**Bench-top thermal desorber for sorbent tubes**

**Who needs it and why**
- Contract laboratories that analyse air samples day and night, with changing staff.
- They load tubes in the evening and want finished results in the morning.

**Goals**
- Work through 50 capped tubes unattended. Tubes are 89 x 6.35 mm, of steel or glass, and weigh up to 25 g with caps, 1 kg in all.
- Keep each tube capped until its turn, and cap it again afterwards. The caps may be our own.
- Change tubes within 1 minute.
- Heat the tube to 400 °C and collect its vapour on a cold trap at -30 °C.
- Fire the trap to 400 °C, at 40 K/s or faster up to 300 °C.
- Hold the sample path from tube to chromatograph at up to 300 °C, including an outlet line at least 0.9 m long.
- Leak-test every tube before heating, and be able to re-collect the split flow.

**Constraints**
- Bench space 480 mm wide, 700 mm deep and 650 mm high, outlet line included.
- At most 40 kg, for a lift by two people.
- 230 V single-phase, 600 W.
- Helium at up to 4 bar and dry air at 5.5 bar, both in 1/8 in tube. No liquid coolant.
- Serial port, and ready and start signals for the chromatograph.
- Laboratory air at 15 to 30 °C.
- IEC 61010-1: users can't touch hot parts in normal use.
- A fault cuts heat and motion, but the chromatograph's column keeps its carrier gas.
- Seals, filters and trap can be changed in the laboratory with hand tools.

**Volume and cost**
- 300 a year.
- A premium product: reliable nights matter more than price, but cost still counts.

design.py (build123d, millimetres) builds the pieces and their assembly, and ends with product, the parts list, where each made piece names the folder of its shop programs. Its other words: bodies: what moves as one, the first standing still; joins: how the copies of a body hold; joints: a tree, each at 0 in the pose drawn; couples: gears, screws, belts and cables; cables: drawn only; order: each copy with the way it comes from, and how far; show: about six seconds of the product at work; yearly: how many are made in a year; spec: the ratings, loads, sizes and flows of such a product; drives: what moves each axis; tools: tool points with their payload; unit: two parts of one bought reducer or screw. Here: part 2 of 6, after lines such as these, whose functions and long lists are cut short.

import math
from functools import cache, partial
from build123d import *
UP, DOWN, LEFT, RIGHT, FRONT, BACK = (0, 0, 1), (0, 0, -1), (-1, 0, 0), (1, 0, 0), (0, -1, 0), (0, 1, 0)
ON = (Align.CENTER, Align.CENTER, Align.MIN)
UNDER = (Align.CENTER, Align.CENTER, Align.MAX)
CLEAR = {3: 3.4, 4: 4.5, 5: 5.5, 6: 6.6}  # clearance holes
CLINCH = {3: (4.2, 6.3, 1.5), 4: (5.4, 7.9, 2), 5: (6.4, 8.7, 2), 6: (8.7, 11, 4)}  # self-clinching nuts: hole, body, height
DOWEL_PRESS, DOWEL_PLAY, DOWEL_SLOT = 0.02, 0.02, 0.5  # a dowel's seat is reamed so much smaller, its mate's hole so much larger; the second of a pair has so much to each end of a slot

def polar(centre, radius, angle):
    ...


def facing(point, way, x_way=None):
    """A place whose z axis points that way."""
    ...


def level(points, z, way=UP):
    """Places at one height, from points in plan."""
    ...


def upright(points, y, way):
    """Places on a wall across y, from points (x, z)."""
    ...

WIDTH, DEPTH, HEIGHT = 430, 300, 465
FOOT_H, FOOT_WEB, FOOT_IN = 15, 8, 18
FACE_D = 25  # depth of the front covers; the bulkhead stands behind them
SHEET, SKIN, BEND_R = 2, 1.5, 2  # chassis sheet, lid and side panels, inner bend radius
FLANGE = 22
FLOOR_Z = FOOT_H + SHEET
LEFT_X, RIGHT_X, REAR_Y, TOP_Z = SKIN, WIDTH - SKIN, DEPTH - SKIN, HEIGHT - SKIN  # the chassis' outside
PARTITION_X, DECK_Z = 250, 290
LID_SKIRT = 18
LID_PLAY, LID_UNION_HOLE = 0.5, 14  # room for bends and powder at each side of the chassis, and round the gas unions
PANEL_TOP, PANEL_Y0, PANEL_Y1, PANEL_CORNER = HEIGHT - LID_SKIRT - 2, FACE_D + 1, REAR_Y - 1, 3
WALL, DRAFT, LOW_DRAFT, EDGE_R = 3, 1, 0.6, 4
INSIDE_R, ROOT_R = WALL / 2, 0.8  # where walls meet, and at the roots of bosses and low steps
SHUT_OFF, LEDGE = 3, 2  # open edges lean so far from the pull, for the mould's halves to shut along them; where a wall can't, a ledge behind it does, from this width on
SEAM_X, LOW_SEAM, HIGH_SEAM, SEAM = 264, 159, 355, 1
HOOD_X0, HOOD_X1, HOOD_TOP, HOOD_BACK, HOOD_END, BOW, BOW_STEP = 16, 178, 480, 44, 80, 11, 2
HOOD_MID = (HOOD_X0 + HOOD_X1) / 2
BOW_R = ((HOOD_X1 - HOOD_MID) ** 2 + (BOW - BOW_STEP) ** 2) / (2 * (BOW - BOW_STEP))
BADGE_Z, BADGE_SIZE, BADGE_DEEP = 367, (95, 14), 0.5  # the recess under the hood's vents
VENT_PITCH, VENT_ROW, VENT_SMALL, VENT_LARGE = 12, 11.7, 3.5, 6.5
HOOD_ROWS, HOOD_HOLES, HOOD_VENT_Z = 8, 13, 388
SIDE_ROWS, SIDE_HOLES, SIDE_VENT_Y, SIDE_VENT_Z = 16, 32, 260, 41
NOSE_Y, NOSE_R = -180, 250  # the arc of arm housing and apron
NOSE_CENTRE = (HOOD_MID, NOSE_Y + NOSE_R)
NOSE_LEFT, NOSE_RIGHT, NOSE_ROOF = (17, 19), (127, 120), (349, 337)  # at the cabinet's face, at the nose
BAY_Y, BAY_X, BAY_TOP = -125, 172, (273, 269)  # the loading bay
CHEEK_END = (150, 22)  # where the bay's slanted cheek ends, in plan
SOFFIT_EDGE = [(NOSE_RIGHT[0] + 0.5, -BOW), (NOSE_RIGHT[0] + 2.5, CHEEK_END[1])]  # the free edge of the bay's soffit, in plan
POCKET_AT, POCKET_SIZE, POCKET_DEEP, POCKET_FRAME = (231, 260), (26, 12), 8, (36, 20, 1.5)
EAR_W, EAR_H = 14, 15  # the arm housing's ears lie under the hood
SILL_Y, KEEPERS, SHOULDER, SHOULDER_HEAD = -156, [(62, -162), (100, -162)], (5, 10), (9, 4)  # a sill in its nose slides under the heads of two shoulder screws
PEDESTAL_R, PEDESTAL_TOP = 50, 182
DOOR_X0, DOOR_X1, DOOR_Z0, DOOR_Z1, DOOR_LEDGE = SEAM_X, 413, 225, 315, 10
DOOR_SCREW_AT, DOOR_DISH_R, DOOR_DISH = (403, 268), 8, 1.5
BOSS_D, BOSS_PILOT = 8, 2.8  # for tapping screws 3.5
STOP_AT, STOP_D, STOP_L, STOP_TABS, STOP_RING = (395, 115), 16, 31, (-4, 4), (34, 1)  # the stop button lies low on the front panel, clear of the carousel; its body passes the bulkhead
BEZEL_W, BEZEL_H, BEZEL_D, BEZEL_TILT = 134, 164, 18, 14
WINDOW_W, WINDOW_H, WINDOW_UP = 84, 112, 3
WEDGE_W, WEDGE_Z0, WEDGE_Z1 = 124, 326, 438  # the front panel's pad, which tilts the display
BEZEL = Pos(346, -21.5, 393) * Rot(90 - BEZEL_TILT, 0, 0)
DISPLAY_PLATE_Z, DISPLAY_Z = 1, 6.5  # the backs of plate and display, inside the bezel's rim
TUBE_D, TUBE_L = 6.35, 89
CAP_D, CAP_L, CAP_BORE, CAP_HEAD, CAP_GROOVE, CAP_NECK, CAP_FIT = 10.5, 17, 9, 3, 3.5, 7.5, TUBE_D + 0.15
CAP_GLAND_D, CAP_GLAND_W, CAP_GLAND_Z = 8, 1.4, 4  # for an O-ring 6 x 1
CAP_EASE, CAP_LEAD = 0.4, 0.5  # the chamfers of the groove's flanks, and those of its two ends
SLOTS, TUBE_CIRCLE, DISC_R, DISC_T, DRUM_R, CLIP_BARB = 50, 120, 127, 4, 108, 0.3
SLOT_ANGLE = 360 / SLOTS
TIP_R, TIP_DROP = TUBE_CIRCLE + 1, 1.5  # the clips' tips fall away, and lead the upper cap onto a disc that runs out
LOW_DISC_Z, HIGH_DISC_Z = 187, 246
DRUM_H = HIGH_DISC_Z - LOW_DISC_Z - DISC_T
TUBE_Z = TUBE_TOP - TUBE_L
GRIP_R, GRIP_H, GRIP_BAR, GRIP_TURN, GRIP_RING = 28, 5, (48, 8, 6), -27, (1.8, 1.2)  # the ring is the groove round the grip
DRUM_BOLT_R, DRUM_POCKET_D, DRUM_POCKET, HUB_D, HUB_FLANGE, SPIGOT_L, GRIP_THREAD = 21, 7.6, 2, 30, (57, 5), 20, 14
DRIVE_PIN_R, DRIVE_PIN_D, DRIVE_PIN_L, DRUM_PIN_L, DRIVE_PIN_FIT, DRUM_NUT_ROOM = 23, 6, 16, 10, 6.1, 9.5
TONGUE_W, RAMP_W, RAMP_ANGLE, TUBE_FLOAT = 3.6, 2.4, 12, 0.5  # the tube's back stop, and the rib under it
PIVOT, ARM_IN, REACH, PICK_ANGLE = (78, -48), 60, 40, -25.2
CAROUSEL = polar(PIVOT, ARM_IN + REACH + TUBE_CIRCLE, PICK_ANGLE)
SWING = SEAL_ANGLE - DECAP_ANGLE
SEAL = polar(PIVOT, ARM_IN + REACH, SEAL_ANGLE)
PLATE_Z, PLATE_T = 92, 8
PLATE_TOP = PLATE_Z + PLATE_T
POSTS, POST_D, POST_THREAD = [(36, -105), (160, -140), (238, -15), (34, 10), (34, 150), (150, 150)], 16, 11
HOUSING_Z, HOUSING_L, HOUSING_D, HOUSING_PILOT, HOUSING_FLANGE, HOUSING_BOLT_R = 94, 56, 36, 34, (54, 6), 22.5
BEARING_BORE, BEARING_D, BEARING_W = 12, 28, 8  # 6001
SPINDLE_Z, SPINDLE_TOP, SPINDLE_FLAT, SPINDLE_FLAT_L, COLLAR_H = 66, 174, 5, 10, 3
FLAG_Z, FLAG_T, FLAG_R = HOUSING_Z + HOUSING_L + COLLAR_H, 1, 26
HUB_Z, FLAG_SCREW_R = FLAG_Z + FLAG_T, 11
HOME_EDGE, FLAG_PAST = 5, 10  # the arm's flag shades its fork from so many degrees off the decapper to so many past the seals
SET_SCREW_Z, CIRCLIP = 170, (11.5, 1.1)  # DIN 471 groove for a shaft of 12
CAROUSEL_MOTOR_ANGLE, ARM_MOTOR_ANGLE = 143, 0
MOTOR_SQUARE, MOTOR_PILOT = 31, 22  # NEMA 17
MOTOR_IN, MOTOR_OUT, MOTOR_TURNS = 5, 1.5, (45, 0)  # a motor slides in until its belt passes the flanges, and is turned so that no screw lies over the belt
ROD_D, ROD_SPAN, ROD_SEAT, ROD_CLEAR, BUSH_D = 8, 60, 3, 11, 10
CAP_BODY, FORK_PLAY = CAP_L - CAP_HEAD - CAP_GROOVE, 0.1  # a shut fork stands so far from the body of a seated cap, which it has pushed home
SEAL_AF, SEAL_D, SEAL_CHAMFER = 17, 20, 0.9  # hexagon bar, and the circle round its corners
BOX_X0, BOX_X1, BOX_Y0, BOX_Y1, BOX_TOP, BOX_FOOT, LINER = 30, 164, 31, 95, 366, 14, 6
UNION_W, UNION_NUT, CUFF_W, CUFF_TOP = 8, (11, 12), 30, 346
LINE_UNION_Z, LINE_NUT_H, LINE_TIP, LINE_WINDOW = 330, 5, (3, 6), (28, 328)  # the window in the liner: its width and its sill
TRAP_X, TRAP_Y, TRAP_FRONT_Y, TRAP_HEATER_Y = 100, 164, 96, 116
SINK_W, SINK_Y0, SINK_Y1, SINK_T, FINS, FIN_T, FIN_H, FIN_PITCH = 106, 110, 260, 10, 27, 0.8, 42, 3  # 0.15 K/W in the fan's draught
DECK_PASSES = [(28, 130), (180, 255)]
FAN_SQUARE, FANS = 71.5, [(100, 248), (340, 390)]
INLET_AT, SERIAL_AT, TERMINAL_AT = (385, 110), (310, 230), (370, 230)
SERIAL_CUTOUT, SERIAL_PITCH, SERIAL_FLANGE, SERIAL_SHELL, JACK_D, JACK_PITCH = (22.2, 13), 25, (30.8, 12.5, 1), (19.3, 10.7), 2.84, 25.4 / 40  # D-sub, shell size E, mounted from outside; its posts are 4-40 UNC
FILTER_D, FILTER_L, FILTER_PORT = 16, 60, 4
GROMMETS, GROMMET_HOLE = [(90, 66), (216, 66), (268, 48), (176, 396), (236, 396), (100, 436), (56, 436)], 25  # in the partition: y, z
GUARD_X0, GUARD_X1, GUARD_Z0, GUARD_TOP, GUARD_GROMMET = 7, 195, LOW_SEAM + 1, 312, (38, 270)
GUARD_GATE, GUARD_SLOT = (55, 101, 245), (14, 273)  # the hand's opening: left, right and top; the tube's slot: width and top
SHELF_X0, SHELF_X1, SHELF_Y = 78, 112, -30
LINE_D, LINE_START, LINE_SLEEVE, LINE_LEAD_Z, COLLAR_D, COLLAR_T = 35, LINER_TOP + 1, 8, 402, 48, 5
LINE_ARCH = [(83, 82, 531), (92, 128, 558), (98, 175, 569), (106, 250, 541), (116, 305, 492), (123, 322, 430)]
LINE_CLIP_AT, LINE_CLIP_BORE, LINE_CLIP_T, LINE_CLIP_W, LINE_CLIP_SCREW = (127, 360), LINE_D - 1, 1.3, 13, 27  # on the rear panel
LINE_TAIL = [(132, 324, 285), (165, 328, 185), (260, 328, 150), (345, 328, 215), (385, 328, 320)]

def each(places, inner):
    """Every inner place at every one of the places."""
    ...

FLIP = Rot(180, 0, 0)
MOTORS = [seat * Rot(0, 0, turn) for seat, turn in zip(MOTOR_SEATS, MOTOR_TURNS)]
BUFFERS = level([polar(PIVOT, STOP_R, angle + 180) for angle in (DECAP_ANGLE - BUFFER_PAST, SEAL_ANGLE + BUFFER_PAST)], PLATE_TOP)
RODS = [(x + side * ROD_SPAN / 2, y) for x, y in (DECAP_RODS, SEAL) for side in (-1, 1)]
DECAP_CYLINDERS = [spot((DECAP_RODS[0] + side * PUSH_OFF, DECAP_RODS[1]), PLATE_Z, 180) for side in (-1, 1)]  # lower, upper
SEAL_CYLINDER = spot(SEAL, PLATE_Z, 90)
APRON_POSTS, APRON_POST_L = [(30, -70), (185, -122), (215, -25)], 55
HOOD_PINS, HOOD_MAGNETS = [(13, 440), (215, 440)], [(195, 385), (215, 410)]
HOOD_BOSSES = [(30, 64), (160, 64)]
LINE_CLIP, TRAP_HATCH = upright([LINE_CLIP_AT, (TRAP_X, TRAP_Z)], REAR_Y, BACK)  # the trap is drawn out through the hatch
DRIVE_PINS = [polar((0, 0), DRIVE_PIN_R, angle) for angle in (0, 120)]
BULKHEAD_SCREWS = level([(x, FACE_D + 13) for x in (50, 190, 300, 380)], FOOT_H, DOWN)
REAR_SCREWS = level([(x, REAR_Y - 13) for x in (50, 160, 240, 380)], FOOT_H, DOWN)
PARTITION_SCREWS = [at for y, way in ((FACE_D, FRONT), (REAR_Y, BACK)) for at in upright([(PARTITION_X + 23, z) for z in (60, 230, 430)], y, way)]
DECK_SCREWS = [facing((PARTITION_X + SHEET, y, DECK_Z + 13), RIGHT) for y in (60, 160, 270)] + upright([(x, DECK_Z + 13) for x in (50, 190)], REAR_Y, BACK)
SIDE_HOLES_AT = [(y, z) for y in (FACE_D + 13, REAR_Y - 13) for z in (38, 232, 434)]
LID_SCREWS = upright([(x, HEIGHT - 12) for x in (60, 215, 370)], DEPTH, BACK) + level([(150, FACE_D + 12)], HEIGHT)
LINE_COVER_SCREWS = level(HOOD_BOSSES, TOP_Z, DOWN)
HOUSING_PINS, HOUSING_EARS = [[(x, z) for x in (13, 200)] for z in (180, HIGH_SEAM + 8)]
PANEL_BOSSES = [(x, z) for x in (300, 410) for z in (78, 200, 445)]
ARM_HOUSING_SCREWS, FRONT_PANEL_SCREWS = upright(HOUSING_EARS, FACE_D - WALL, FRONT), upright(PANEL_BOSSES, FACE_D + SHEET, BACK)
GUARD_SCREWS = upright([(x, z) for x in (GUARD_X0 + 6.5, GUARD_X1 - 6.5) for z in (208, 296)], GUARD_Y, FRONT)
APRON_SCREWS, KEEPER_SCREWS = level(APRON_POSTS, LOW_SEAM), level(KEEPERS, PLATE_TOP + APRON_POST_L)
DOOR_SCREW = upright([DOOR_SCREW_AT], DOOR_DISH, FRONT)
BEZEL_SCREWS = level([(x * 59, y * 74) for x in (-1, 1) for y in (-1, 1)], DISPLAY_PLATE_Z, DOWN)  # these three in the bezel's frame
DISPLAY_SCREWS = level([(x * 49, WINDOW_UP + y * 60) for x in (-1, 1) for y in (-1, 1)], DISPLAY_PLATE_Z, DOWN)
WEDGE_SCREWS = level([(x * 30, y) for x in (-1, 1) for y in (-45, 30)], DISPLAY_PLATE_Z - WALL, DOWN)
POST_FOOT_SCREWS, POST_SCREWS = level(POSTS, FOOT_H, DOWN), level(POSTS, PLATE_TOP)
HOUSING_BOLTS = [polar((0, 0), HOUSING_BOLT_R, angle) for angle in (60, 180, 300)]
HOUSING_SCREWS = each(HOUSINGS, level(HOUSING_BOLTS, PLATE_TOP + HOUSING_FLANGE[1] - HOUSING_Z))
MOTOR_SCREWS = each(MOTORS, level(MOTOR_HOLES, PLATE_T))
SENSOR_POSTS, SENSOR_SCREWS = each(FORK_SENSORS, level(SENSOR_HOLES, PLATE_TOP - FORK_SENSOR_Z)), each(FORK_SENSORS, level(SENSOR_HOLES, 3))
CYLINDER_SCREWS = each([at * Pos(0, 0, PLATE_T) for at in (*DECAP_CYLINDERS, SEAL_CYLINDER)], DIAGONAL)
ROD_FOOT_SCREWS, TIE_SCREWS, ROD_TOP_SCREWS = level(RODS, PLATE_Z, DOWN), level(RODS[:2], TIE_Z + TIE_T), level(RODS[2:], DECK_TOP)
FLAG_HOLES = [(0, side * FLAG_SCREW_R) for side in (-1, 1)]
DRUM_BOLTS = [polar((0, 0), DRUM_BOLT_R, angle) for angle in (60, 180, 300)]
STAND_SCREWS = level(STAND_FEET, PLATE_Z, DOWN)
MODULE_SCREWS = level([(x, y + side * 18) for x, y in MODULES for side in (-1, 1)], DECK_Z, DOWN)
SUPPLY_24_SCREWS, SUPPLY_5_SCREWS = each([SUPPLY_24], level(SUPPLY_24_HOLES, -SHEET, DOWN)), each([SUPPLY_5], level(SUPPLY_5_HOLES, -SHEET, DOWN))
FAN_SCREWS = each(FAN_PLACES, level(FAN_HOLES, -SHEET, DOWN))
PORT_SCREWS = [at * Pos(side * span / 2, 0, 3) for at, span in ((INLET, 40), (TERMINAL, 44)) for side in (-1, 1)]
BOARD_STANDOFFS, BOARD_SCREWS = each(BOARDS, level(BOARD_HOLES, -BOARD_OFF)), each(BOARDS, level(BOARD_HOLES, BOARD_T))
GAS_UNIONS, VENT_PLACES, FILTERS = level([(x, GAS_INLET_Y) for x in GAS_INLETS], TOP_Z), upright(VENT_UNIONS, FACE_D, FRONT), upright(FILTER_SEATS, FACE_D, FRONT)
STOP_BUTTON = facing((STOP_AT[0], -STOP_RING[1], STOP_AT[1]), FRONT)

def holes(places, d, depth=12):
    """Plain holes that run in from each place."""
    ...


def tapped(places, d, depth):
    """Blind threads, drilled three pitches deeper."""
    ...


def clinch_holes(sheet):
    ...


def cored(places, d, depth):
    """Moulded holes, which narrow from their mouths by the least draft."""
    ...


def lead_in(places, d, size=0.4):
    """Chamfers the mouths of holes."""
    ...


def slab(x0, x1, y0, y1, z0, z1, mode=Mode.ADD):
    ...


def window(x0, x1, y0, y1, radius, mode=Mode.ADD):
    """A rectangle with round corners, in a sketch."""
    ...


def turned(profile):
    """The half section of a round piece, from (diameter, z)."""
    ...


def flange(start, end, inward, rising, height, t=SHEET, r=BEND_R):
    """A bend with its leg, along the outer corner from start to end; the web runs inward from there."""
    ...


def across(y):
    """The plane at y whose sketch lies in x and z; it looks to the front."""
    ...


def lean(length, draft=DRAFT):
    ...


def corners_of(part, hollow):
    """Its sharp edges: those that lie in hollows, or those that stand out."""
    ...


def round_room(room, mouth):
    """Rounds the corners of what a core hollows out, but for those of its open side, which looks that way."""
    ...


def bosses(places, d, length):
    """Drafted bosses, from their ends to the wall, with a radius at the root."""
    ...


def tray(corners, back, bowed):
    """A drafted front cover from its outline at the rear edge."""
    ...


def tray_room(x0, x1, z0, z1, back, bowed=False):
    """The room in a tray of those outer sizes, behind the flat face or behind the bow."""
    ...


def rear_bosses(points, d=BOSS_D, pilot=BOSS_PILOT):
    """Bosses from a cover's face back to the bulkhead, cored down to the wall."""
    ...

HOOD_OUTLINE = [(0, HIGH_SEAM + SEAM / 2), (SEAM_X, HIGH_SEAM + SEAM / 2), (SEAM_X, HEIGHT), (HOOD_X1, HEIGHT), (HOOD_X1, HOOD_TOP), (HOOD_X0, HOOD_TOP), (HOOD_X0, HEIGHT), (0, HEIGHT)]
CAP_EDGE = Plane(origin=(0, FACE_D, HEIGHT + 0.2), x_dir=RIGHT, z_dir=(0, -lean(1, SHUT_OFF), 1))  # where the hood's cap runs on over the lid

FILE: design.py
@cache
def hood_body():
    with BuildPart() as recess:
        with BuildSketch(across(0)):
            with Locations((HOOD_MID, BADGE_Z)):
                RectangleRounded(*BADGE_SIZE, 1)
        extrude(amount=BOW + 1)
        with Locations((HOOD_MID, BOW_R - BOW, BADGE_Z)):
            Cylinder(BOW_R - BADGE_DEEP, 2 * BADGE_SIZE[1], mode=Mode.SUBTRACT)
    with BuildPart() as hood:
        add(tray(HOOD_OUTLINE, HOOD_BACK, True))
        add(recess.part, mode=Mode.SUBTRACT)
    return hood.part


def vent_size(row, rows):
    """Vent holes shrink from row to row, in steps of half a millimetre."""
    return round(2 * (VENT_LARGE - (VENT_LARGE - VENT_SMALL) * row / (rows - 1))) / 2


def hood_notches():
    """Half of the transfer line's hole, and the notches for the arm housing's ears"""
    with BuildPart() as notches:
        with Locations((*SEAL, HOOD_TOP - 2 * WALL)):
            Cylinder((LINE_D + 5) / 2, 50, align=ON)
        with BuildSketch(Plane.XY.offset(HIGH_SEAM + WALL + 2)):
            for x, _ in HOUSING_EARS:
                with Locations((x, FACE_D)):
                    Trapezoid(EAR_W + 3, 2 * WALL + 1, 85, rotation=180, align=(Align.CENTER, Align.MIN))
        extrude(amount=-50)
    return notches.part


def make_hood():
    with BuildPart() as low_room:
        add(tray_room(0, SEAM_X, HIGH_SEAM + SEAM / 2, HEIGHT, HOOD_BACK))
        round_room(low_room.part, BACK)
    with BuildPart() as high_room:
        add(tray_room(HOOD_X0, HOOD_X1, HIGH_SEAM + SEAM / 2, HOOD_TOP, HOOD_BACK, True))
        round_room(high_room.part, BACK)
    with BuildPart() as over_lid:
        slab(-10, SEAM_X + 10, FACE_D, HOOD_END, HIGH_SEAM - 10, HOOD_TOP)
        split(bisect_by=CAP_EDGE, keep=Keep.BOTTOM)
    with BuildPart() as hood:
        add(hood_body())
        for hollow in (low_room.part, high_room.part, over_lid.part, hood_notches()):
            add(hollow, mode=Mode.SUBTRACT)
        rear_bosses(HOOD_PINS, 9, 3.6)
        holes(upright(HOOD_PINS, FACE_D, BACK), 4.2, 8)
        rear_bosses(HOOD_MAGNETS, 14, 8)
        holes(upright(HOOD_MAGNETS, FACE_D, BACK), 10.1, 3)
        for row in range(HOOD_ROWS):
            count = HOOD_HOLES - row % 2
            holes(upright([(HOOD_MID + (k - (count - 1) / 2) * VENT_PITCH, HOOD_VENT_Z + row * VENT_ROW) for k in range(count)], -BOW - 1, FRONT), vent_size(row, HOOD_ROWS), BOW + 8)
    return hood.part


def line_cover_shape(inset):
    with BuildPart() as cover:
        with BuildSketch(Plane.XY.offset(HEIGHT)):
            window(HOOD_X0 + inset, HOOD_X1 - inset, 0, HOOD_END - inset, EDGE_R + 1 - inset)
        extrude(amount=HOOD_TOP - HEIGHT - inset, taper=DRAFT)
        if inset:
            round_room(cover.part, DOWN)
        else:
            split(bisect_by=Plane(origin=(0, HOOD_BACK + 0.2, HEIGHT), z_dir=(0, 1, -lean(1, SHUT_OFF))))  # the seam behind the hood opens upward
            fillet([e for e in cover.faces().sort_by(Axis.Z)[-1].edges() if e.center().Y > HOOD_BACK + 2], 2)
    return cover.part


@cache
def line_cover_body():
    with BuildPart() as cover:
        add(line_cover_shape(0))
        holes(level([SEAL], HOOD_TOP), LINE_D + 5, WALL)
    return cover.part


def make_line_cover():
    with BuildPart() as cover:
        add(line_cover_body())
        add(line_cover_shape(WALL), mode=Mode.SUBTRACT)
        bosses(level(HOOD_BOSSES, HEIGHT), BOSS_D, HOOD_TOP - HEIGHT - WALL)
        cored(level(HOOD_BOSSES, HEIGHT, DOWN), BOSS_PILOT, HOOD_TOP - HEIGHT - WALL)
    return cover.part


def along_nose(pair, y):
    """A size that runs evenly from the cabinet's face to the nose."""
    return pair[0] + (pair[1] - pair[0]) * y / NOSE_Y


def underside(inset):
    """The arm housing's lower edge, just over the apron, and the top of its sill and ledges."""
    return Plane(origin=(0, FACE_D, LOW_SEAM + 0.2 + inset), z_dir=(0, lean(1, LOW_DRAFT), 1))


def nose(inset):
    """The box that stands out over the arm."""
    near, far = FACE_D / 2, NOSE_Y - 10
    with BuildPart() as box:
        with BuildSketch():
            Polygon(*[(along_nose(side, y) + way * inset, y) for side, way, y in ((NOSE_LEFT, 1, near), (NOSE_LEFT, 1, far), (NOSE_RIGHT, -1, far), (NOSE_RIGHT, -1, near))], align=None)
            with Locations(NOSE_CENTRE):
                Circle(NOSE_R - inset, mode=Mode.INTERSECT)
        extrude(amount=HEIGHT)
        split(bisect_by=Plane(origin=(0, 0, NOSE_ROOF[0] - inset), z_dir=(0, NOSE_ROOF[0] - NOSE_ROOF[1], NOSE_Y)))
        if inset:
            split(bisect_by=underside(inset))
            round_room(box.part, BACK)
        else:
            fillet([e for e in box.edges() if e.center().Z > 1 and e.center().Y < 0], WALL)
    return box.part


def bay_recess(inset):
    """What the bay's slanted cheek and its soffit take from the cabinet's face."""
    x, y = CHEEK_END
    with BuildPart() as recess:
        with BuildSketch():
            Polygon(SOFFIT_EDGE[0], (BAY_X + 0.5, -BOW), (BAY_X - inset / 4, -WALL), CHEEK_END, SOFFIT_EDGE[1], align=None)
            if inset:
                offset(amount=inset, kind=Kind.INTERSECTION)
        extrude(amount=HEIGHT)
        split(bisect_by=Plane(origin=(0, y, BAY_TOP[0] + inset), z_dir=(0, -lean(1), -1)))
        if not inset:
            fillet(recess.edges().filter_by(lambda e: e.center().X > x and e.center().Z > 1 and -BOW + 1 < e.center().Y < y - 1), INSIDE_R)
    return recess.part


def finger_pocket(inset):
    with BuildPart() as pocket:
        with BuildSketch(across(-2 + inset)):
            with Locations(POCKET_AT):
                RectangleRounded(POCKET_SIZE[0] + 2 * inset, POCKET_SIZE[1] + 2 * inset, 2 + inset)
        extrude(amount=-POCKET_DEEP - 2, taper=2 * DRAFT)
        fillet(pocket.faces().sort_by(Axis.Y)[-1].edges(), INSIDE_R + inset)
    return pocket.part


@cache
def arm_housing_body():
    """It runs on below the housing's underside."""
    with BuildPart() as housing:
        add(tray([(0, 100), (SEAM_X, 100), (SEAM_X, HIGH_SEAM - SEAM / 2), (0, HIGH_SEAM - SEAM / 2)], FACE_D, True))
        add(nose(0))
        fillet(corners_of(housing.part, True).filter_by(lambda e: e.center().Z > LOW_SEAM), ROOT_R)
        add(bay_recess(0), mode=Mode.SUBTRACT)
        with BuildSketch(across(0)):  # the frame round the finger pocket
            with Locations(POCKET_AT):
                RectangleRounded(*POCKET_FRAME[:2], 2)
        extrude(amount=POCKET_FRAME[2], taper=10)
        add(finger_pocket(0), mode=Mode.SUBTRACT)
        with BuildSketch(across(FACE_D)):  # two ears for its screws
            for x, _ in HOUSING_EARS:
                window(x - EAR_W / 2, x + EAR_W / 2, HIGH_SEAM - WALL, HIGH_SEAM + EAR_H, 2)
        extrude(amount=WALL)
    return housing.part


def arm_housing_opening():
    """Its open underside lies between ledges, and ends at a forked sill, which keeps the nose down so that no pull or lift bends the ears"""
    rim, (cheek_x, cheek_y) = WALL + LEDGE, CHEEK_END
    side, left = rim + lean(FACE_D - rim, SHUT_OFF), NOSE_LEFT[0] + rim
    with BuildPart() as opening:
        with BuildSketch(Plane.XY.offset(PLATE_TOP)) as outline:
            with Locations(*[(x, y - SHOULDER[0]) for x, y in KEEPERS]):
                Trapezoid(SHOULDER[0] + 2.5, 2 * SHOULDER_HEAD[0], 90 - SHUT_OFF, rotation=180, align=(Align.CENTER, Align.MAX))
            Polygon((rim, FACE_D), (side, rim), (left, rim), (left + lean(rim - SILL_Y, SHUT_OFF), SILL_Y), *[(along_nose(NOSE_RIGHT, y) - WALL, y) for y in (SILL_Y, BAY_Y)],
                    (cheek_x - rim, BAY_Y), (cheek_x - rim, cheek_y), (cheek_x + rim + LEDGE, cheek_y), (BAY_X, rim), (SEAM_X - side, rim), (SEAM_X - rim, FACE_D), align=None)
            fillet(outline.vertices().group_by(Axis.Y)[0], 2)
            fillet([outline.vertices().sort_by_distance((x, rim, PLATE_TOP))[0] for x in (side, SEAM_X - side)], WALL)
        extrude(amount=LOW_SEAM + 3 * WALL - PLATE_TOP)
    return opening.part


def make_arm_housing():
    with BuildPart() as room:
        add(tray_room(0, SEAM_X, 100, HIGH_SEAM - SEAM / 2, FACE_D, True))
        add(bay_recess(WALL), mode=Mode.SUBTRACT)
        add(finger_pocket(WALL), mode=Mode.SUBTRACT)
        split(bisect_by=underside(WALL))
        round_room(room.part, BACK)
        add(nose(WALL))
    with BuildPart() as bay:  # the loading bay takes away the corner between box and face, up to the soffit's edge
        with BuildSketch(Plane.YZ.offset(HOOD_MID)) as side:
            Polygon((BAY_Y, 100), (FACE_D, 100), (FACE_D, BAY_TOP[0] + 1), (BAY_Y, BAY_TOP[1]), align=None)
            fillet(side.vertices().sort_by_distance((BAY_Y, HEIGHT, 0))[0], EDGE_R)
        extrude(amount=BAY_X - HOOD_MID)
        with BuildSketch():
            Polygon((0, NOSE_Y), (SOFFIT_EDGE[0][0], NOSE_Y), *SOFFIT_EDGE, (SOFFIT_EDGE[1][0], HOOD_END), (0, HOOD_END), align=None)
        extrude(amount=HEIGHT, mode=Mode.INTERSECT)
    with BuildPart() as housing:
        add(arm_housing_body())
        split(bisect_by=underside(0))
        add(room.part, mode=Mode.SUBTRACT)
        add(arm_housing_opening(), mode=Mode.SUBTRACT)
        add(bay.part, mode=Mode.SUBTRACT)
        slab(HOOD_MID, BAY_X, CHEEK_END[1], FACE_D, 100, BAY_TOP[0] + 2 * WALL, Mode.SUBTRACT)  # cheek and soffit end before the guard
        rear_bosses(HOUSING_PINS, 9, 3.6)
        holes(upright(HOUSING_PINS, FACE_D, BACK), 4.2, 8)
        holes(ARM_HOUSING_SCREWS, CLEAR[4], WALL)
    return housing.part


def apron_shape(inset):
    """The apron with the carousel's pedestal; it leaves its tool upward."""
    base, high, shrink = Plane.XY.offset(FLOOR_Z), LOW_SEAM - FLOOR_Z - inset, lean(LOW_SEAM - FLOOR_Z, LOW_DRAFT)
    with BuildPart() as pedestal:
        with Locations((*CAROUSEL, FLOOR_Z)):
            Cone(PEDESTAL_R + 1 - inset, PEDESTAL_R + 1 - inset - lean(PEDESTAL_TOP - FLOOR_Z - inset, LOW_DRAFT), PEDESTAL_TOP - FLOOR_Z - inset, rotation=(0, 0, 45), align=ON)
        if inset:
            round_room(pedestal.part, DOWN)
    with BuildPart() as apron:
        with BuildSketch(base):
            Polygon((NOSE_LEFT[0] - 1 + inset, 15), (NOSE_LEFT[1] - 1 + inset, NOSE_Y - 10), (SEAM_X - inset, NOSE_Y - 10), (SEAM_X - inset, 15), align=None)
        extrude(amount=high, taper=LOW_DRAFT)
        with Locations((*NOSE_CENTRE, FLOOR_Z)):
            Cone(NOSE_R + shrink - inset, NOSE_R + shrink - inset - lean(HEIGHT, LOW_DRAFT), HEIGHT, rotation=(0, 0, 90), align=ON, mode=Mode.INTERSECT)
        if not inset:
            fillet(apron.edges().sort_by_distance((0, NOSE_Y, LOW_SEAM / 2)).filter_by(lambda e: e.bounding_box().size.Z > 100)[0], WALL)
        with BuildSketch(base) as foot:  # the strip along the cabinet's face
            with Locations((inset, inset)):
                Rectangle(SEAM_X - 2 * inset, FACE_D - 2 * inset, align=Align.MIN)
            fillet(foot.vertices().sort_by_distance((0, 0, 0))[0], 2 * EDGE_R - inset)
        extrude(amount=high, taper=LOW_DRAFT)
        if inset:
            round_room(apron.part, DOWN)
        add(pedestal.part)
        if not inset:
            fillet(corners_of(apron.part, True), INSIDE_R)
    return apron.part


@cache
def apron_body():
    with BuildPart() as apron:
        add(apron_shape(0))
        with BuildSketch(Plane.XY.offset(LOW_SEAM - WALL)):  # the deck's opening for arm and decapper
            window(36, 118, -156, 40, 6)
        extrude(amount=WALL, mode=Mode.SUBTRACT)
    return apron.part


def apron_opening():
    """Its open back lies between two ledges"""
    foot, top = WALL + LEDGE, LOW_SEAM - WALL
    head = foot + lean(top - FLOOR_Z, SHUT_OFF)
    with BuildPart() as opening:
        with BuildSketch(across(FACE_D / 2)):
            Polygon((foot, FLOOR_Z), (SEAM_X - foot, FLOOR_Z), (SEAM_X - head, top), (head, top), align=None)
        extrude(amount=-2 * FACE_D)
    return opening.part


def make_apron():
    with BuildPart() as apron:
        add(apron_body())
        add(apron_shape(WALL), mode=Mode.SUBTRACT)
        add(apron_opening(), mode=Mode.SUBTRACT)
        holes(level([CAROUSEL], PEDESTAL_TOP), HUB_FLANGE[0] + 5, WALL)
        with Locations(*level(APRON_POSTS, PLATE_TOP + APRON_POST_L)):
            Cylinder(5, LOW_SEAM - WALL - PLATE_TOP - APRON_POST_L, align=ON)
        holes(APRON_SCREWS, CLEAR[4] + 0.5)
        holes(level(KEEPERS, LOW_SEAM), SHOULDER[0] + 1, WALL)
    return apron.part


def front_panel_shape(inset):
    with BuildPart() as wedge:  # the pad that tilts the display
        with BuildSketch(across(WALL + 1)) as pad:
            with Locations((BEZEL.position.X, (WEDGE_Z0 + WEDGE_Z1) / 2)):
                Rectangle(WEDGE_W - 2 * inset, WEDGE_Z1 - WEDGE_Z0 - 2 * inset)
            if not inset:
                fillet(pad.vertices(), EDGE_R)
        extrude(amount=60, taper=DRAFT)
        split(bisect_by=Plane(BEZEL * Pos(0, 0, DISPLAY_PLATE_Z - inset)), keep=Keep.BOTTOM)
    with BuildPart() as panel:
        x0, x1, z0, z1 = SEAM_X + SEAM, WIDTH, FLOOR_Z, HEIGHT
        add(tray_room(x0, x1, z0, z1, FACE_D) if inset else tray([(x0, z0), (x1, z0), (x1, z1), (x0, z1)], FACE_D, False))
        add(wedge.part)
        with BuildSketch(across(inset)):  # the door's rebate runs out at the seam
            window(DOOR_X0 - 2 * WALL, DOOR_X1 + inset, DOOR_Z0 - inset, DOOR_Z1 + inset, 2 + inset)
        extrude(amount=-WALL, mode=Mode.SUBTRACT)
        if inset:
            round_room(panel.part, BACK)
        else:
            fillet(corners_of(panel.part, True), ROOT_R)
    return panel.part


@cache
def front_panel_body():
    return front_panel_shape(0)


def door_opening(inset):
    window(DOOR_X0 + DOOR_LEDGE + inset, DOOR_X1 - 2 * DOOR_LEDGE - inset, DOOR_Z0 + DOOR_LEDGE + inset, DOOR_Z1 - DOOR_LEDGE - inset, 6 - inset)

def make_front_panel():
    with BuildPart() as panel:
        add(front_panel_body())
        add(front_panel_shape(WALL), mode=Mode.SUBTRACT)
        with BuildSketch(across(WALL)):
            door_opening(0)
        extrude(amount=-WALL, mode=Mode.SUBTRACT)
        with Locations(*upright([DOOR_SCREW_AT], 2 * WALL, BACK)):
            Cone(5.1, 5, 5, align=ON)
        holes(upright([DOOR_SCREW_AT], WALL, FRONT), 4.9, 8)  # for the door screw's insert
        rear_bosses(PANEL_BOSSES)
        holes([STOP_BUTTON], STOP_D + 0.5)
        for screws, d in ((WEDGE_SCREWS, 5.5), (DISPLAY_SCREWS[::2], 7.5)):  # the heads of the display's lower screws lie in the pad
            mouths = [(BEZEL * at * Pos(0, 0, -WALL / 2)).position for at in screws]
            holes(upright([(p.X, p.Z) for p in mouths], WALL, BACK), d, 60)
        holes(upright([(BEZEL.position.X, BEZEL.position.Z - 8)], WALL, BACK), 24, 60)  # the display's cable
    return panel.part


@cache
def door_body():
    with BuildPart() as door:
        with BuildSketch(across(0)):
            window(DOOR_X0 + SEAM, DOOR_X1 - SEAM, DOOR_Z0 + SEAM, DOOR_Z1 - SEAM, 1.5)
        extrude(amount=-WALL)
        with BuildSketch(across(0)):  # the dish round the screw runs out at the edge
            with Locations(DOOR_SCREW_AT):
                Circle(DOOR_DISH_R)
                Rectangle(2 * DOOR_DISH_R, 2 * DOOR_DISH_R, align=(Align.MIN, Align.CENTER))
        extrude(amount=-DOOR_DISH, mode=Mode.SUBTRACT)
    return door.part


def make_door():
    with BuildPart() as door:
        add(door_body())
        with BuildSketch(across(WALL)):  # a rim that plugs into the opening
            door_opening(0.3)
            with BuildSketch(mode=Mode.SUBTRACT):
                door_opening(2.3)
        extrude(amount=-WALL)
        holes(DOOR_SCREW, CLEAR[4])
    return door.part


@cache
def bezel_body():
    with BuildPart() as bezel:
        with BuildSketch():
            RectangleRounded(BEZEL_W, BEZEL_H, 6)
        extrude(amount=BEZEL_D, taper=DRAFT)
        fillet(bezel.faces().sort_by(Axis.Z)[-1].edges(), WALL)
        with BuildSketch(Plane.XY.offset(BEZEL_D)):  # the window's bevel
            with Locations((0, WINDOW_UP)):
                Rectangle(WINDOW_W + 2, WINDOW_H + 2)
        extrude(amount=-WALL, taper=20, mode=Mode.SUBTRACT)
    return bezel.part


def make_bezel():
    with BuildPart() as bezel:
        add(bezel_body())
        with BuildSketch():
            RectangleRounded(BEZEL_W - 2 * WALL, BEZEL_H - 2 * WALL, WALL)
        extrude(amount=BEZEL_D - WALL, taper=DRAFT, mode=Mode.SUBTRACT)
        fillet(corners_of(bezel.part, True).group_by(Axis.Z)[0], INSIDE_R)
        seats = each(BEZEL_SCREWS, [Pos(0, 0, -SHEET)])
        bosses(each(seats, [FLIP]), 6, BEZEL_D - WALL - DISPLAY_PLATE_Z - SHEET)
        cored(seats, 2.3, BEZEL_D - WALL - DISPLAY_PLATE_Z - SHEET)
    return bezel.part


def make_display_plate():
    with BuildPart() as plate:
        with BuildSketch(Plane.XY.offset(DISPLAY_PLATE_Z)):
            RectangleRounded(BEZEL_W - 2 * WALL - 1, BEZEL_H - 2 * WALL - 1, WALL)
            with Locations((0, -8)):
                Circle(12, mode=Mode.SUBTRACT)
        extrude(amount=SHEET)
        holes(BEZEL_SCREWS + DISPLAY_SCREWS, CLEAR[3])
        holes(WEDGE_SCREWS, CLINCH[4][0])
    return plate.part


def side_vents():
    """Each hole of a side panel: y, z and size. The rows stand upright and grow toward the rear."""
    return [(SIDE_VENT_Y - row * VENT_ROW, SIDE_VENT_Z + (k + row % 2 / 2) * VENT_PITCH, vent_size(row, SIDE_ROWS)) for row in range(SIDE_ROWS) for k in range(SIDE_HOLES - row % 2)]


def make_side_panel():
    """Flat, so that it serves on either side; its x and y are the cabinet's y and z."""
    with BuildSketch() as blank:
        window(PANEL_Y0, PANEL_Y1, FLOOR_Z, PANEL_TOP, PANEL_CORNER)
    openings = [Wire.make_circle(d / 2, Plane((y, z, 0))) for y, z, d in side_vents() + [(y, z, CLEAR[4]) for y, z in SIDE_HOLES_AT]]
    with BuildPart() as panel:
        extrude(Face(blank.face().outer_wire(), openings), amount=SKIN, dir=UP)
    return panel.part


def make_lid():
    edge, front, left, right = BEND_R + SKIN, FACE_D + SEAM, -LID_PLAY, WIDTH + LID_PLAY
    with BuildPart() as lid:
        with BuildSketch(Plane.XY.offset(TOP_Z)):
            with Locations((left + edge, front)):
                Rectangle(right - left - 2 * edge, DEPTH - edge - front, align=Align.MIN)
            window(SEAL[0] - 24, SEAL[0] + 24, 0, SEAL[1] + 22, 10, Mode.SUBTRACT)  # for the transfer line
        extrude(amount=SKIN)
        add(flange((left, front, HEIGHT), (left, DEPTH - edge - 1, HEIGHT), RIGHT, DOWN, LID_SKIRT, SKIN))
        add(flange((right, front, HEIGHT), (right, DEPTH - edge - 1, HEIGHT), LEFT, DOWN, LID_SKIRT, SKIN))
        add(flange((edge + 1, DEPTH, HEIGHT), (WIDTH - edge - 1, DEPTH, HEIGHT), FRONT, DOWN, LID_SKIRT, SKIN))
        holes(LID_SCREWS + LINE_COVER_SCREWS, CLEAR[4], SKIN)
        holes(each(GAS_UNIONS, [Pos(0, 0, SKIN)]), LID_UNION_HOLE, SKIN)
    return lid.part


def make_line_collar():
    """Closes the hole round the transfer line, on top of hood and line cover."""
    with BuildPart() as collar:
        revolve(turned([(LINE_D, -WALL), (LINE_D + 4, -WALL), (LINE_D + 4, 0), (COLLAR_D, 0), (COLLAR_D, COLLAR_T - 1), (COLLAR_D - 2, COLLAR_T), (LINE_D, COLLAR_T)]))
    return collar.part


def make_transfer_line():
    """Heated line in a foam jacket; its steel sleeve stands in the line block, its tip in a union, and a clip holds it on the rear panel."""
    rise, bare = HOOD_TOP + COLLAR_T + 1, LINE_START - LINE_UNION_Z - UNION_W - LINE_NUT_H
    over, under = [(LINE_CLIP * Pos(0, side * LINE_CLIP_W, LINE_CLIP_T + LINE_CLIP_BORE / 2)).position for side in (-1, 1)]
    with BuildLine() as route:
        Line((*SEAL, LINE_START), (*SEAL, rise))
        Spline((*SEAL, rise), *LINE_ARCH, over, tangents=(UP, DOWN))
        Line(over, under)
        Spline(under, *LINE_TAIL, tangents=(DOWN, (0.4, 0, 1)))
    with BuildPart() as line:
        with BuildSketch(Plane((*SEAL, LINE_START))):
            Circle(LINE_D / 2)
        sweep(path=route.wire())
        with Locations((*SEAL, LINE_START)):
            Cylinder(LINE_SLEEVE / 2, bare, align=UNDER)
            Cylinder(LINE_TIP[0] / 2, bare + LINE_TIP[1], align=UNDER)
    return line.part


# Carousel
def clip_gap():
    """What is cut from a clip disc's rim for one slot: the tube's seat with its mouth, a slit each side of the tongue, and the gap to the next clip."""
    mouth, root = TUBE_D / 2 - CLIP_BARB, DRUM_R + 2
    slit = mouth - 0.05 - TONGUE_W / 2
    with BuildSketch() as gap:
        with Locations((TUBE_CIRCLE, 0)):
            Circle(TUBE_D / 2 - 0.025)
        Polygon((TUBE_CIRCLE, -mouth), (TUBE_CIRCLE + 2.5, -mouth), (DISC_R + 1, -mouth - 1.6), (DISC_R + 1, mouth + 1.6), (TUBE_CIRCLE + 2.5, mouth), (TUBE_CIRCLE, mouth), align=None)
        with Locations((TUBE_CIRCLE, 0)):
            Rectangle(TUBE_D, 2 * mouth - 0.1)
        with Locations(*[(TUBE_CIRCLE, side * (TONGUE_W + slit) / 2) for side in (-1, 1)]):
            SlotOverall(TUBE_CIRCLE - root, slit, align=(Align.MAX, Align.CENTER))
        with Locations(Rot(0, 0, SLOT_ANGLE / 2)):
            Polygon((root + 2, -2.2), (TUBE_CIRCLE, -2.3), (DISC_R + 1, -1), (DISC_R + 1, 1), (TUBE_CIRCLE, 2.3), (root + 2, 2.2), align=None)
            with Locations((root + 2, 0)):
                Circle(2.2)
    return gap.sketch


def tip_slope(out):
    """What the slope takes from the top of a clip disc's rim, and as far out as is asked."""
    run = DISC_R + 1 - TIP_R
    low = DISC_T - TIP_DROP * run / (DISC_R - TIP_R)
    with BuildPart() as slope:
        revolve(turned([(2 * TIP_R, DISC_T), (2 * (TIP_R + run), low), (2 * out, low), (2 * out, DISC_T + 1), (2 * TIP_R, DISC_T + 1)]))
    return slope.part


@cache
def clip_disc_body():
    with BuildPart() as disc:
        with BuildSketch():
            Circle(DISC_R)
            gap = clip_gap()
            with PolarLocations(0, SLOTS):
                add(gap, mode=Mode.SUBTRACT)
        extrude(amount=DISC_T)
        add(tip_slope(DISC_R + 2), mode=Mode.SUBTRACT)
        with BuildSketch(Plane.XY.offset(DISC_T)):
            Circle(GRIP_R + 0.2 + GRIP_RING[0])
            Circle(GRIP_R + 0.2, mode=Mode.SUBTRACT)
        extrude(amount=-GRIP_RING[1], mode=Mode.SUBTRACT)
        holes(level(DRUM_BOLTS, DISC_T), DRUM_POCKET_D, DRUM_POCKET)  # for the screws' heads
    return disc.part


def clip_ramp():
    """The rib under a tongue. It wedges the lower cap of a tube that is clipped in too high down, until the upper cap lies on the carousel."""
    stop, root, deep = TUBE_CIRCLE - TUBE_D / 2, DRUM_R + 3, LOW_DISC_Z - TUBE_Z - CAP_BORE - TUBE_FLOAT
    with BuildPart() as rib:
        with BuildSketch():
            with Locations((root, 0)):
                Rectangle(2 * (stop - root), RAMP_W, align=(Align.MIN, Align.CENTER))
        extrude(amount=-deep, taper=DRAFT)
        split(bisect_by=Plane(origin=(stop, 0, 0), z_dir=(-1, 0, lean(1, RAMP_ANGLE))))
    return rib.part


def make_clip_disc(reamed=True):
    with BuildPart() as disc:
        add(clip_disc_body())
        ramp = clip_ramp()
        with PolarLocations(0, SLOTS):
            add(ramp)
        with Locations((0, 0, -2)):  # a lip that centres the drum
            Cylinder(DRUM_R - WALL - 1, 2, align=ON)
            Cylinder(DRUM_R - WALL - 3, 2, align=ON, mode=Mode.SUBTRACT)
        holes(level([(0, 0)], DISC_T), BEARING_BORE + 0.2)
        holes(level(DRUM_BOLTS, DISC_T), CLEAR[4])
        holes(level(DRIVE_PINS, DISC_T), DRIVE_PIN_FIT if reamed else DRIVE_PIN_D - 0.5)
    return disc.part


@cache
def drum_body():
    """The drum's web lies under the upper disc's lip; the tool's cavity forms what is above the web."""
    with BuildPart() as drum:
        Cone(DRUM_R, DRUM_R - lean(DRUM_H, LOW_DRAFT), DRUM_H, align=ON)
        with Locations((0, 0, DRUM_H)):
            Cylinder(DRUM_R - WALL - 0.6, WALL, align=UNDER, mode=Mode.SUBTRACT)
        fillet(corners_of(drum.part, True), INSIDE_R)
        with Locations(*level(DRUM_BOLTS + DRIVE_PINS, DRUM_H - WALL)):
            Cylinder(5, WALL, align=ON)
        with Locations((0, 0, DRUM_H - WALL)):
            Cylinder(8.5, WALL, align=ON)
        fillet(corners_of(drum.part, True), ROOT_R)
    return drum.part


def make_drum(reamed=True):
    deep = DRUM_H - 2 * WALL
    grow = lean(deep, LOW_DRAFT)
    with BuildPart() as drum:
        add(drum_body())
        Cone(DRUM_R - WALL, DRUM_R - WALL - grow, deep, align=ON, mode=Mode.SUBTRACT)
        fillet(corners_of(drum.part, True), INSIDE_R)
        bosses([Location()], 17, deep)  # the column on the hub's spigot
        bosses(level(DRUM_BOLTS + DRIVE_PINS, 0), 9.6, deep)
        with Locations(*DRUM_BOLTS, *DRIVE_PINS):
            Cone(2.9, 2.3, DRUM_H, align=ON, mode=Mode.SUBTRACT)
        Cone(6.6, 6.05, DRUM_H, align=ON, mode=Mode.SUBTRACT)
        if reamed:  # for the hub's pins below, and the upper disc's above
            holes(level(DRIVE_PINS, 0, DOWN), DRIVE_PIN_FIT, 9)
            holes(level(DRIVE_PINS, DRUM_H), DRIVE_PIN_D - 2 * DOWEL_PRESS, 8)
    return drum.part


@cache
def grip_body():
    length, width, height = GRIP_BAR
    with BuildPart() as grip:
        Cone(GRIP_R, GRIP_R - 0.3, GRIP_H, align=ON)
        fillet(grip.edges().group_by(Axis.Z)[-1], 1.5)
        with BuildSketch(Plane.XY.offset(GRIP_H)):
            SlotOverall(length, width)
        extrude(amount=height, taper=5)
        fillet(grip.edges().group_by(Axis.Z)[-1], 1.5)
    return grip.part


def make_grip():
    length, width, height = GRIP_BAR
    with BuildPart() as grip:
        add(grip_body())
        Cylinder(GRIP_R - 2.5, GRIP_H - 2.2, align=ON, mode=Mode.SUBTRACT)
        with BuildSketch(Plane.XY.offset(GRIP_H - 2.2)):
            SlotOverall(length - 4, width - 4)
            Rectangle(14, width, mode=Mode.SUBTRACT)
        extrude(amount=height, taper=4, mode=Mode.SUBTRACT)
        with Locations((0, 0, -5)):  # boss for the threaded insert
            Cone(5.4, 5.6, GRIP_H + 4, align=ON)
        cored(level([(0, 0)], -5, DOWN), 7, 8.2)
        cored(level([(0, 0)], 3, DOWN), 3.8, height - 0.2)
    return grip.part


def make_cap():
    """Push-on cap with a groove for the decapper's fork and a gland for its O-ring; its mouth lies on z = 0."""
    neck, low, high = CAP_L - CAP_HEAD, CAP_GLAND_Z - CAP_GLAND_W / 2, CAP_GLAND_Z + CAP_GLAND_W / 2
    with BuildPart() as cap:
        revolve(turned([(0, CAP_BORE), (CAP_FIT, CAP_BORE), (CAP_FIT, high), (CAP_GLAND_D, high), (CAP_GLAND_D, low), (CAP_FIT, low), (CAP_FIT, 1), (CAP_FIT + 2, 0), (CAP_D - 2 * CAP_LEAD, 0), (CAP_D, CAP_LEAD),
                        (CAP_D, CAP_BODY - CAP_EASE), (CAP_D - 2 * CAP_EASE, CAP_BODY), (CAP_NECK, CAP_BODY), (CAP_NECK, neck), (CAP_D - 2 * CAP_EASE, neck), (CAP_D, neck + CAP_EASE),
                        (CAP_D, CAP_L - CAP_LEAD), (CAP_D - 2 * CAP_LEAD, CAP_L), (0, CAP_L)]))
    return cap.part


def make_sorbent_tube():
    with BuildPart() as tube:
        Cylinder(TUBE_D / 2, TUBE_L, align=ON)
        Cylinder(2.5, TUBE_L, align=ON, mode=Mode.SUBTRACT)
    return tube.part


# Chassis, whose screws go into self-clinching nuts
EDGE = BEND_R + SHEET  # what a bend takes from its web
PAN_X0, PAN_X1, PAN_Z0, PAN_Z1 = LEFT_X + EDGE, RIGHT_X - EDGE, FLOOR_Z + EDGE, TOP_Z - EDGE
BAY_OUTLINE = [(24, -155), (60, -168), (130, -168), (218, -133), (256, -133)]  # what lies inside the apron, from left to right


def make_base():
    with BuildPart() as base:
        with BuildSketch(Plane.XY.offset(FOOT_H)):
            Polygon((PAN_X0, REAR_Y), (PAN_X0, FACE_D), (BAY_OUTLINE[0][0], FACE_D), *BAY_OUTLINE, (BAY_OUTLINE[-1][0], FACE_D), (PAN_X1, FACE_D), (PAN_X1, REAR_Y), align=None)
            with Locations(CAROUSEL):
                Circle(PEDESTAL_R - 6)
        extrude(amount=SHEET)
        for x, inward in ((LEFT_X, RIGHT), (RIGHT_X, LEFT)):
            add(flange((x, FACE_D + FLANGE + 5, FOOT_H), (x, REAR_Y - FLANGE - 5, FOOT_H), inward, UP, 16))
        clinch_holes("Base")
        holes(POST_FOOT_SCREWS, CLEAR[5])
        holes(SUPPLY_24_SCREWS + BULKHEAD_SCREWS + REAR_SCREWS, CLEAR[4])
        holes(SUPPLY_5_SCREWS, CLEAR[3])
    return base.part


def pan_flanges(y, way, top_from):
    """The four flanges of bulkhead and rear panel."""
    for x, inward in ((LEFT_X, RIGHT), (RIGHT_X, LEFT)):
        add(flange((x, y, PAN_Z0 + 2), (x, y, PAN_Z1 - 2), inward, way, FLANGE))
    add(flange((PAN_X0 + 2, y, FLOOR_Z), (PAN_X1 - 2, y, FLOOR_Z), UP, way, FLANGE))
    add(flange((top_from, y, TOP_Z), (PAN_X1 - 2, y, TOP_Z), DOWN, way, FLANGE))


def make_bulkhead():
    with BuildPart() as bulkhead:
        with BuildSketch(across(FACE_D + SHEET)):
            with Locations((PAN_X0, PAN_Z0)):
                Rectangle(PAN_X1 - PAN_X0, PAN_Z1 - PAN_Z0, align=Align.MIN)
            window(22, 180, 40, 448, 8, Mode.SUBTRACT)  # for the autosampler plate, the arm and the hood's air
            with Locations((BEZEL.position.X, BEZEL.position.Z - 8)):
                Circle(GROMMET_HOLE / 2, mode=Mode.SUBTRACT)
        extrude(amount=SHEET)
        pan_flanges(FACE_D, BACK, 110)
        holes(PARTITION_SCREWS + upright(HOOD_PINS + HOUSING_PINS, FACE_D, FRONT), CLEAR[4], SHEET)
        holes(FRONT_PANEL_SCREWS, 4.2, SHEET)
        holes(VENT_PLACES, 8.3, SHEET)
        holes(FILTERS, FILTER_D + 0.5, SHEET)
        holes([STOP_BUTTON], STOP_D + 6, STOP_L)
        clinch_holes("Bulkhead")
    return bulkhead.part


def make_bay_guard():
    """Shuts the bulkhead's window behind the loading bay, but for the hand and its tube. Its shelf carries the clip of the arm's hoses."""
    (left, right, top), (slot_w, slot_top) = GUARD_GATE, GUARD_SLOT
    with BuildPart() as guard:
        with BuildSketch(across(FACE_D)) as web:
            notch = (HOUSING_PINS[0][0] + 7, HOUSING_PINS[0][1] + 10)  # round the arm housing's boss
            Polygon((notch[0], GUARD_Z0), (left, GUARD_Z0), (left, top), (SEAL[0] - slot_w / 2, top), (SEAL[0] - slot_w / 2, slot_top), (SEAL[0] + slot_w / 2, slot_top), (SEAL[0] + slot_w / 2, top), (right, top),
                    (right, GUARD_Z0), (GUARD_X1, GUARD_Z0), (GUARD_X1, GUARD_TOP - EDGE - SHEET), (GUARD_X0, GUARD_TOP - EDGE - SHEET), (GUARD_X0, notch[1]), notch, align=None)
            fillet(web.vertices(), WALL)
            with Locations(((SHELF_X0 + SHELF_X1) / 2, GUARD_TOP - EDGE)):
                Rectangle(SHELF_X1 - SHELF_X0, EDGE, align=(Align.CENTER, Align.MAX))
            with Locations(GUARD_GROMMET):
                Circle(GROMMET_HOLE / 2, mode=Mode.SUBTRACT)
        extrude(amount=SHEET, dir=FRONT)
        add(flange((SHELF_X0, FACE_D, GUARD_TOP), (SHELF_X1, FACE_D, GUARD_TOP), DOWN, FRONT, FACE_D - SHELF_Y))
        holes(GUARD_SCREWS, CLEAR[4], SHEET)
        clinch_holes("Bay guard")
    return guard.part


def make_rear_panel():
    with BuildPart() as panel:
        with BuildSketch(across(REAR_Y)):
            with Locations((PAN_X0, PAN_Z0)):
                Rectangle(PAN_X1 - PAN_X0, PAN_Z1 - PAN_Z0, align=Align.MIN)
            for x, z in FANS:  # grilles
                for up in range(-32, 33, 8):
                    with Locations((x, z + up)):
                        SlotOverall(2 * round(math.sqrt(37**2 - up**2)), 4.5, mode=Mode.SUBTRACT)
            for at, size in ((INLET_AT, (27.5, 47.5)), (SERIAL_AT, SERIAL_CUTOUT), (TERMINAL_AT, (36, 12))):
                with Locations(at):
                    RectangleRounded(*size, 2, mode=Mode.SUBTRACT)
            with Locations(SERIAL_AT):
                SlotCenterToCenter(SERIAL_PITCH, 3.1, mode=Mode.SUBTRACT)
        extrude(amount=SHEET)
        pan_flanges(REAR_Y, FRONT, PAN_X0 + 2)
        holes(PARTITION_SCREWS + DECK_SCREWS[3:] + FAN_SCREWS, CLEAR[4], SHEET)
        holes(GAS_UNIONS, 8.3, SHEET)
        holes(PORT_SCREWS, CLEAR[3])
        holes([TRAP_HATCH], GROMMET_HOLE, SHEET)
        clinch_holes("Rear panel")
    return panel.part


def make_partition():
    front, rear, low, high = FACE_D + SHEET, REAR_Y - SHEET, FLOOR_Z + 6, TOP_Z - 6
    with BuildPart() as partition:
        with BuildSketch(Plane.YZ.offset(PARTITION_X)):
            with Locations((front + EDGE, low)):
                Rectangle(rear - front - 2 * EDGE, high - low, align=Align.MIN)
            with Locations(*GROMMETS):
                Circle(GROMMET_HOLE / 2, mode=Mode.SUBTRACT)
        extrude(amount=SHEET)
        for y, inward in ((front, BACK), (rear, FRONT)):
            add(flange((PARTITION_X, y, low), (PARTITION_X, y, high), inward, RIGHT, 31))
        clinch_holes("Partition")
        holes(DECK_SCREWS[:3], CLEAR[4])
        holes(each(BOARD_STANDOFFS, [FLIP]), 4.2)
    return partition.part


def make_deck():
    left, front, rear = 8, FACE_D + 5, REAR_Y - SHEET
    with BuildPart() as deck:
        with BuildSketch(Plane.XY.offset(DECK_Z)):
            with Locations((left + EDGE, front)):
                Rectangle(PARTITION_X - left - 2 * EDGE, rear - EDGE - front, align=Align.MIN)
            window(TRAP_X - FINS * FIN_PITCH / 2, TRAP_X + FINS * FIN_PITCH / 2, SINK_Y0 - 2, SINK_Y1 + 2, 2, Mode.SUBTRACT)  # the sink's fins hang through
            with Locations(SEAL):
                Circle(SEAL_D / 2 + 1, mode=Mode.SUBTRACT)
            with Locations(*DECK_PASSES):
                Circle(GROMMET_HOLE / 2, mode=Mode.SUBTRACT)
        extrude(amount=SHEET)
        add(flange((left, BOX_Y1 + 5, DECK_Z), (left, rear - FLANGE - 4, DECK_Z), RIGHT, UP, 16))
        add(flange((PARTITION_X, front, DECK_Z), (PARTITION_X, rear - EDGE - 2, DECK_Z), LEFT, UP, FLANGE))
        add(flange((30, rear, DECK_Z), (PARTITION_X - EDGE - 2, rear, DECK_Z), FRONT, UP, FLANGE))
        holes(MODULE_SCREWS + ROD_TOP_SCREWS, CLEAR[4])  # the seal's guide rods carry the deck's front, and take the seal's force back to the plate
        clinch_holes("Deck")
    return deck.part


# Autosampler
def make_post():
    length = PLATE_Z - FLOOR_Z
    with BuildPart() as post:
        Cylinder(POST_D / 2, length, align=ON)
        chamfer(post.edges().filter_by(GeomType.CIRCLE), 0.5)
        tapped([FLIP, Pos(0, 0, length)], 5, POST_THREAD)
    return post.part


def make_plate():
    with BuildPart() as plate:
        with BuildSketch(Plane.XY.offset(PLATE_Z)) as outline:
            Polygon(*BAY_OUTLINE, (BAY_OUTLINE[-1][0], 15), (172, 15), (172, 162), (BAY_OUTLINE[0][0], 162), align=None)
            with Locations(CAROUSEL):
                Circle(PEDESTAL_R - 9)
            fillet(outline.vertices().filter_by(lambda v: v.X < CAROUSEL[0]), 8)
            for motor, screws, angle in zip(MOTORS, (MOTOR_SCREWS[:4], MOTOR_SCREWS[4:]), (CAROUSEL_MOTOR_ANGLE, ARM_MOTOR_ANGLE)):  # the motors slide to tighten their belts
                for places, width in (([motor], MOTOR_PILOT + 0.5), (screws, CLEAR[3])):
                    with Locations(*[polar((at.position.X, at.position.Y), (MOTOR_OUT - MOTOR_IN) / 2, angle) for at in places]):
                        SlotCenterToCenter(MOTOR_IN + MOTOR_OUT, width, rotation=angle, mode=Mode.SUBTRACT)
            window(128, 158, 20, 50, 8, Mode.SUBTRACT)  # for hoses and leads
        extrude(amount=PLATE_T)
        seats, rod_seats = level([CAROUSEL, PIVOT], PLATE_TOP), level(RODS, PLATE_TOP)
        holes(seats, HOUSING_PILOT)
        lead_in(seats, HOUSING_PILOT)
        holes(rod_seats, ROD_D + 0.05, ROD_SEAT)
        lead_in(rod_seats, ROD_D + 0.05)
        holes(ROD_FOOT_SCREWS + CYLINDER_SCREWS, CLEAR[4])
        lead_in(ROD_FOOT_SCREWS, CLEAR[4], 2.25)  # countersinks: the cylinders lie over these heads
        holes(each([*DECAP_CYLINDERS, SEAL_CYLINDER], [FLIP]), ROD_CLEAR)
        holes(POST_SCREWS + STAND_SCREWS, CLEAR[5])
        holes(HOUSING_SCREWS + BUFFERS + level(APRON_POSTS + KEEPERS, PLATE_TOP), 4, 20)
        holes(SENSOR_POSTS, 3)
    return plate.part


def make_bearing_housing():
    """Carries two 6001 bearings; carousel and arm have one each."""
    flange_d, flange_t = HOUSING_FLANGE
    pilot, seat, press, bore = HOUSING_PILOT - 0.04, PLATE_TOP - HOUSING_Z, BEARING_D - 0.02, BEARING_D - 3  # the seats are N7
    with BuildPart() as housing:
        revolve(turned([(BEARING_D + 0.8, 0), (pilot - 1, 0), (pilot, 0.5), (pilot, seat), (flange_d, seat), (flange_d, seat + flange_t), (HOUSING_D, seat + flange_t), (HOUSING_D, HOUSING_L - 0.5),
                        (HOUSING_D - 1, HOUSING_L), (BEARING_D + 0.8, HOUSING_L), (press, HOUSING_L - 0.4), (press, HOUSING_L - BEARING_W), (bore, HOUSING_L - BEARING_W),
                        (bore, BEARING_W), (press, BEARING_W), (press, 0.4)]))
        holes(level(HOUSING_BOLTS, seat + flange_t), CLEAR[4], flange_t)
    return housing.part

def make_spindle():
    """Its origin lies on the bench; two bearing seats, a collar, a circlip groove and a flat at each end."""
    slip, top = BEARING_BORE - 0.04, HOUSING_Z + HOUSING_L
    groove_d, groove_w = CIRCLIP
    with BuildPart() as spindle:
        revolve(turned([(0, SPINDLE_Z), (slip - 1, SPINDLE_Z), (slip, SPINDLE_Z + 0.5), (slip, HOUSING_Z - groove_w), (groove_d, HOUSING_Z - groove_w), (groove_d, HOUSING_Z), (BEARING_BORE, HOUSING_Z),
                        (BEARING_BORE, top), (16, top), (16, FLAG_Z), (slip, FLAG_Z), (slip, SPINDLE_TOP - 0.5), (slip - 1, SPINDLE_TOP), (0, SPINDLE_TOP)]))
        slab(SPINDLE_FLAT, 10, -8, 8, FLAG_Z, SPINDLE_TOP, Mode.SUBTRACT)
        slab(SPINDLE_FLAT, 10, -8, 8, SPINDLE_Z, SPINDLE_Z + SPINDLE_FLAT_L, Mode.SUBTRACT)
    return spindle.part


def spindle_hole():
    with BuildSketch() as hole:
        Circle(BEARING_BORE / 2 + 0.1)
        with Locations((SPINDLE_FLAT + 0.1, 0)):
            Rectangle(4, 16, align=(Align.MIN, Align.CENTER), mode=Mode.SUBTRACT)
    return hole.sketch


def make_slot_disc():
    """One notch for each slot of the carousel, and a deeper one for home."""
    with BuildPart() as disc:
        with BuildSketch():
            Circle(FLAG_R)
            with PolarLocations(FLAG_R, SLOTS):
                Rectangle(7, 1.4, mode=Mode.SUBTRACT)
            with Locations((FLAG_R, 0)):
                Rectangle(14, 1.4, mode=Mode.SUBTRACT)
            add(spindle_hole(), mode=Mode.SUBTRACT)
        extrude(amount=FLAG_T)
        holes(level(FLAG_HOLES, FLAG_T), CLEAR[3])
    return disc.part


def make_home_flag():
    """Its edge meets the optical fork just before the arm reaches the decapper; over the rest of the swing the fork is shaded."""
    with BuildPart() as flag:
        with BuildSketch():
            Circle(FLAG_R)
            Polygon((0, 0), *[polar((0, 0), 2 * FLAG_R, angle) for angle in (-HOME_EDGE, 90, 360 - SWING - FLAG_PAST)], align=None, mode=Mode.SUBTRACT)
            Circle(HUB_D / 2)
            add(spindle_hole(), mode=Mode.SUBTRACT)
        extrude(amount=FLAG_T)
        holes(level(FLAG_HOLES, FLAG_T), CLEAR[3])
    return flag.part


def make_carousel_hub():
    """Two pins in its flange clock the carousel; the drum's nuts pass through it, and the slot disc is screwed to its foot."""
    seat, spigot, bore, (flange_d, flange_t) = LOW_DISC_Z - HUB_Z, BEARING_BORE - 0.1, SPINDLE_TOP - HUB_Z + 1, HUB_FLANGE
    with BuildPart() as hub:
        revolve(turned([(0, bore), (BEARING_BORE, bore), (BEARING_BORE, 0.4), (BEARING_BORE + 0.8, 0), (HUB_D - 1, 0), (HUB_D, 0.5), (HUB_D, seat - flange_t), (flange_d - 1, seat - flange_t),
                        (flange_d, seat - flange_t + 0.5), (flange_d, seat - 0.5), (flange_d - 1, seat), (spigot, seat), (spigot, seat + SPIGOT_L - 1), (spigot - 2, seat + SPIGOT_L), (0, seat + SPIGOT_L)]))
        tapped([Pos(0, 0, seat + SPIGOT_L)], 6, GRIP_THREAD)
        holes(level(DRIVE_PINS, seat), DRIVE_PIN_D - DOWEL_PRESS, flange_t)
        holes(level(DRUM_BOLTS, seat), DRUM_NUT_ROOM, flange_t)
        holes([facing((HUB_D / 2, 0, SET_SCREW_Z - HUB_Z), RIGHT)], 5, HUB_D / 2)
        tapped(level(FLAG_HOLES, 0, DOWN), 3, 6.5)
    return hub.part
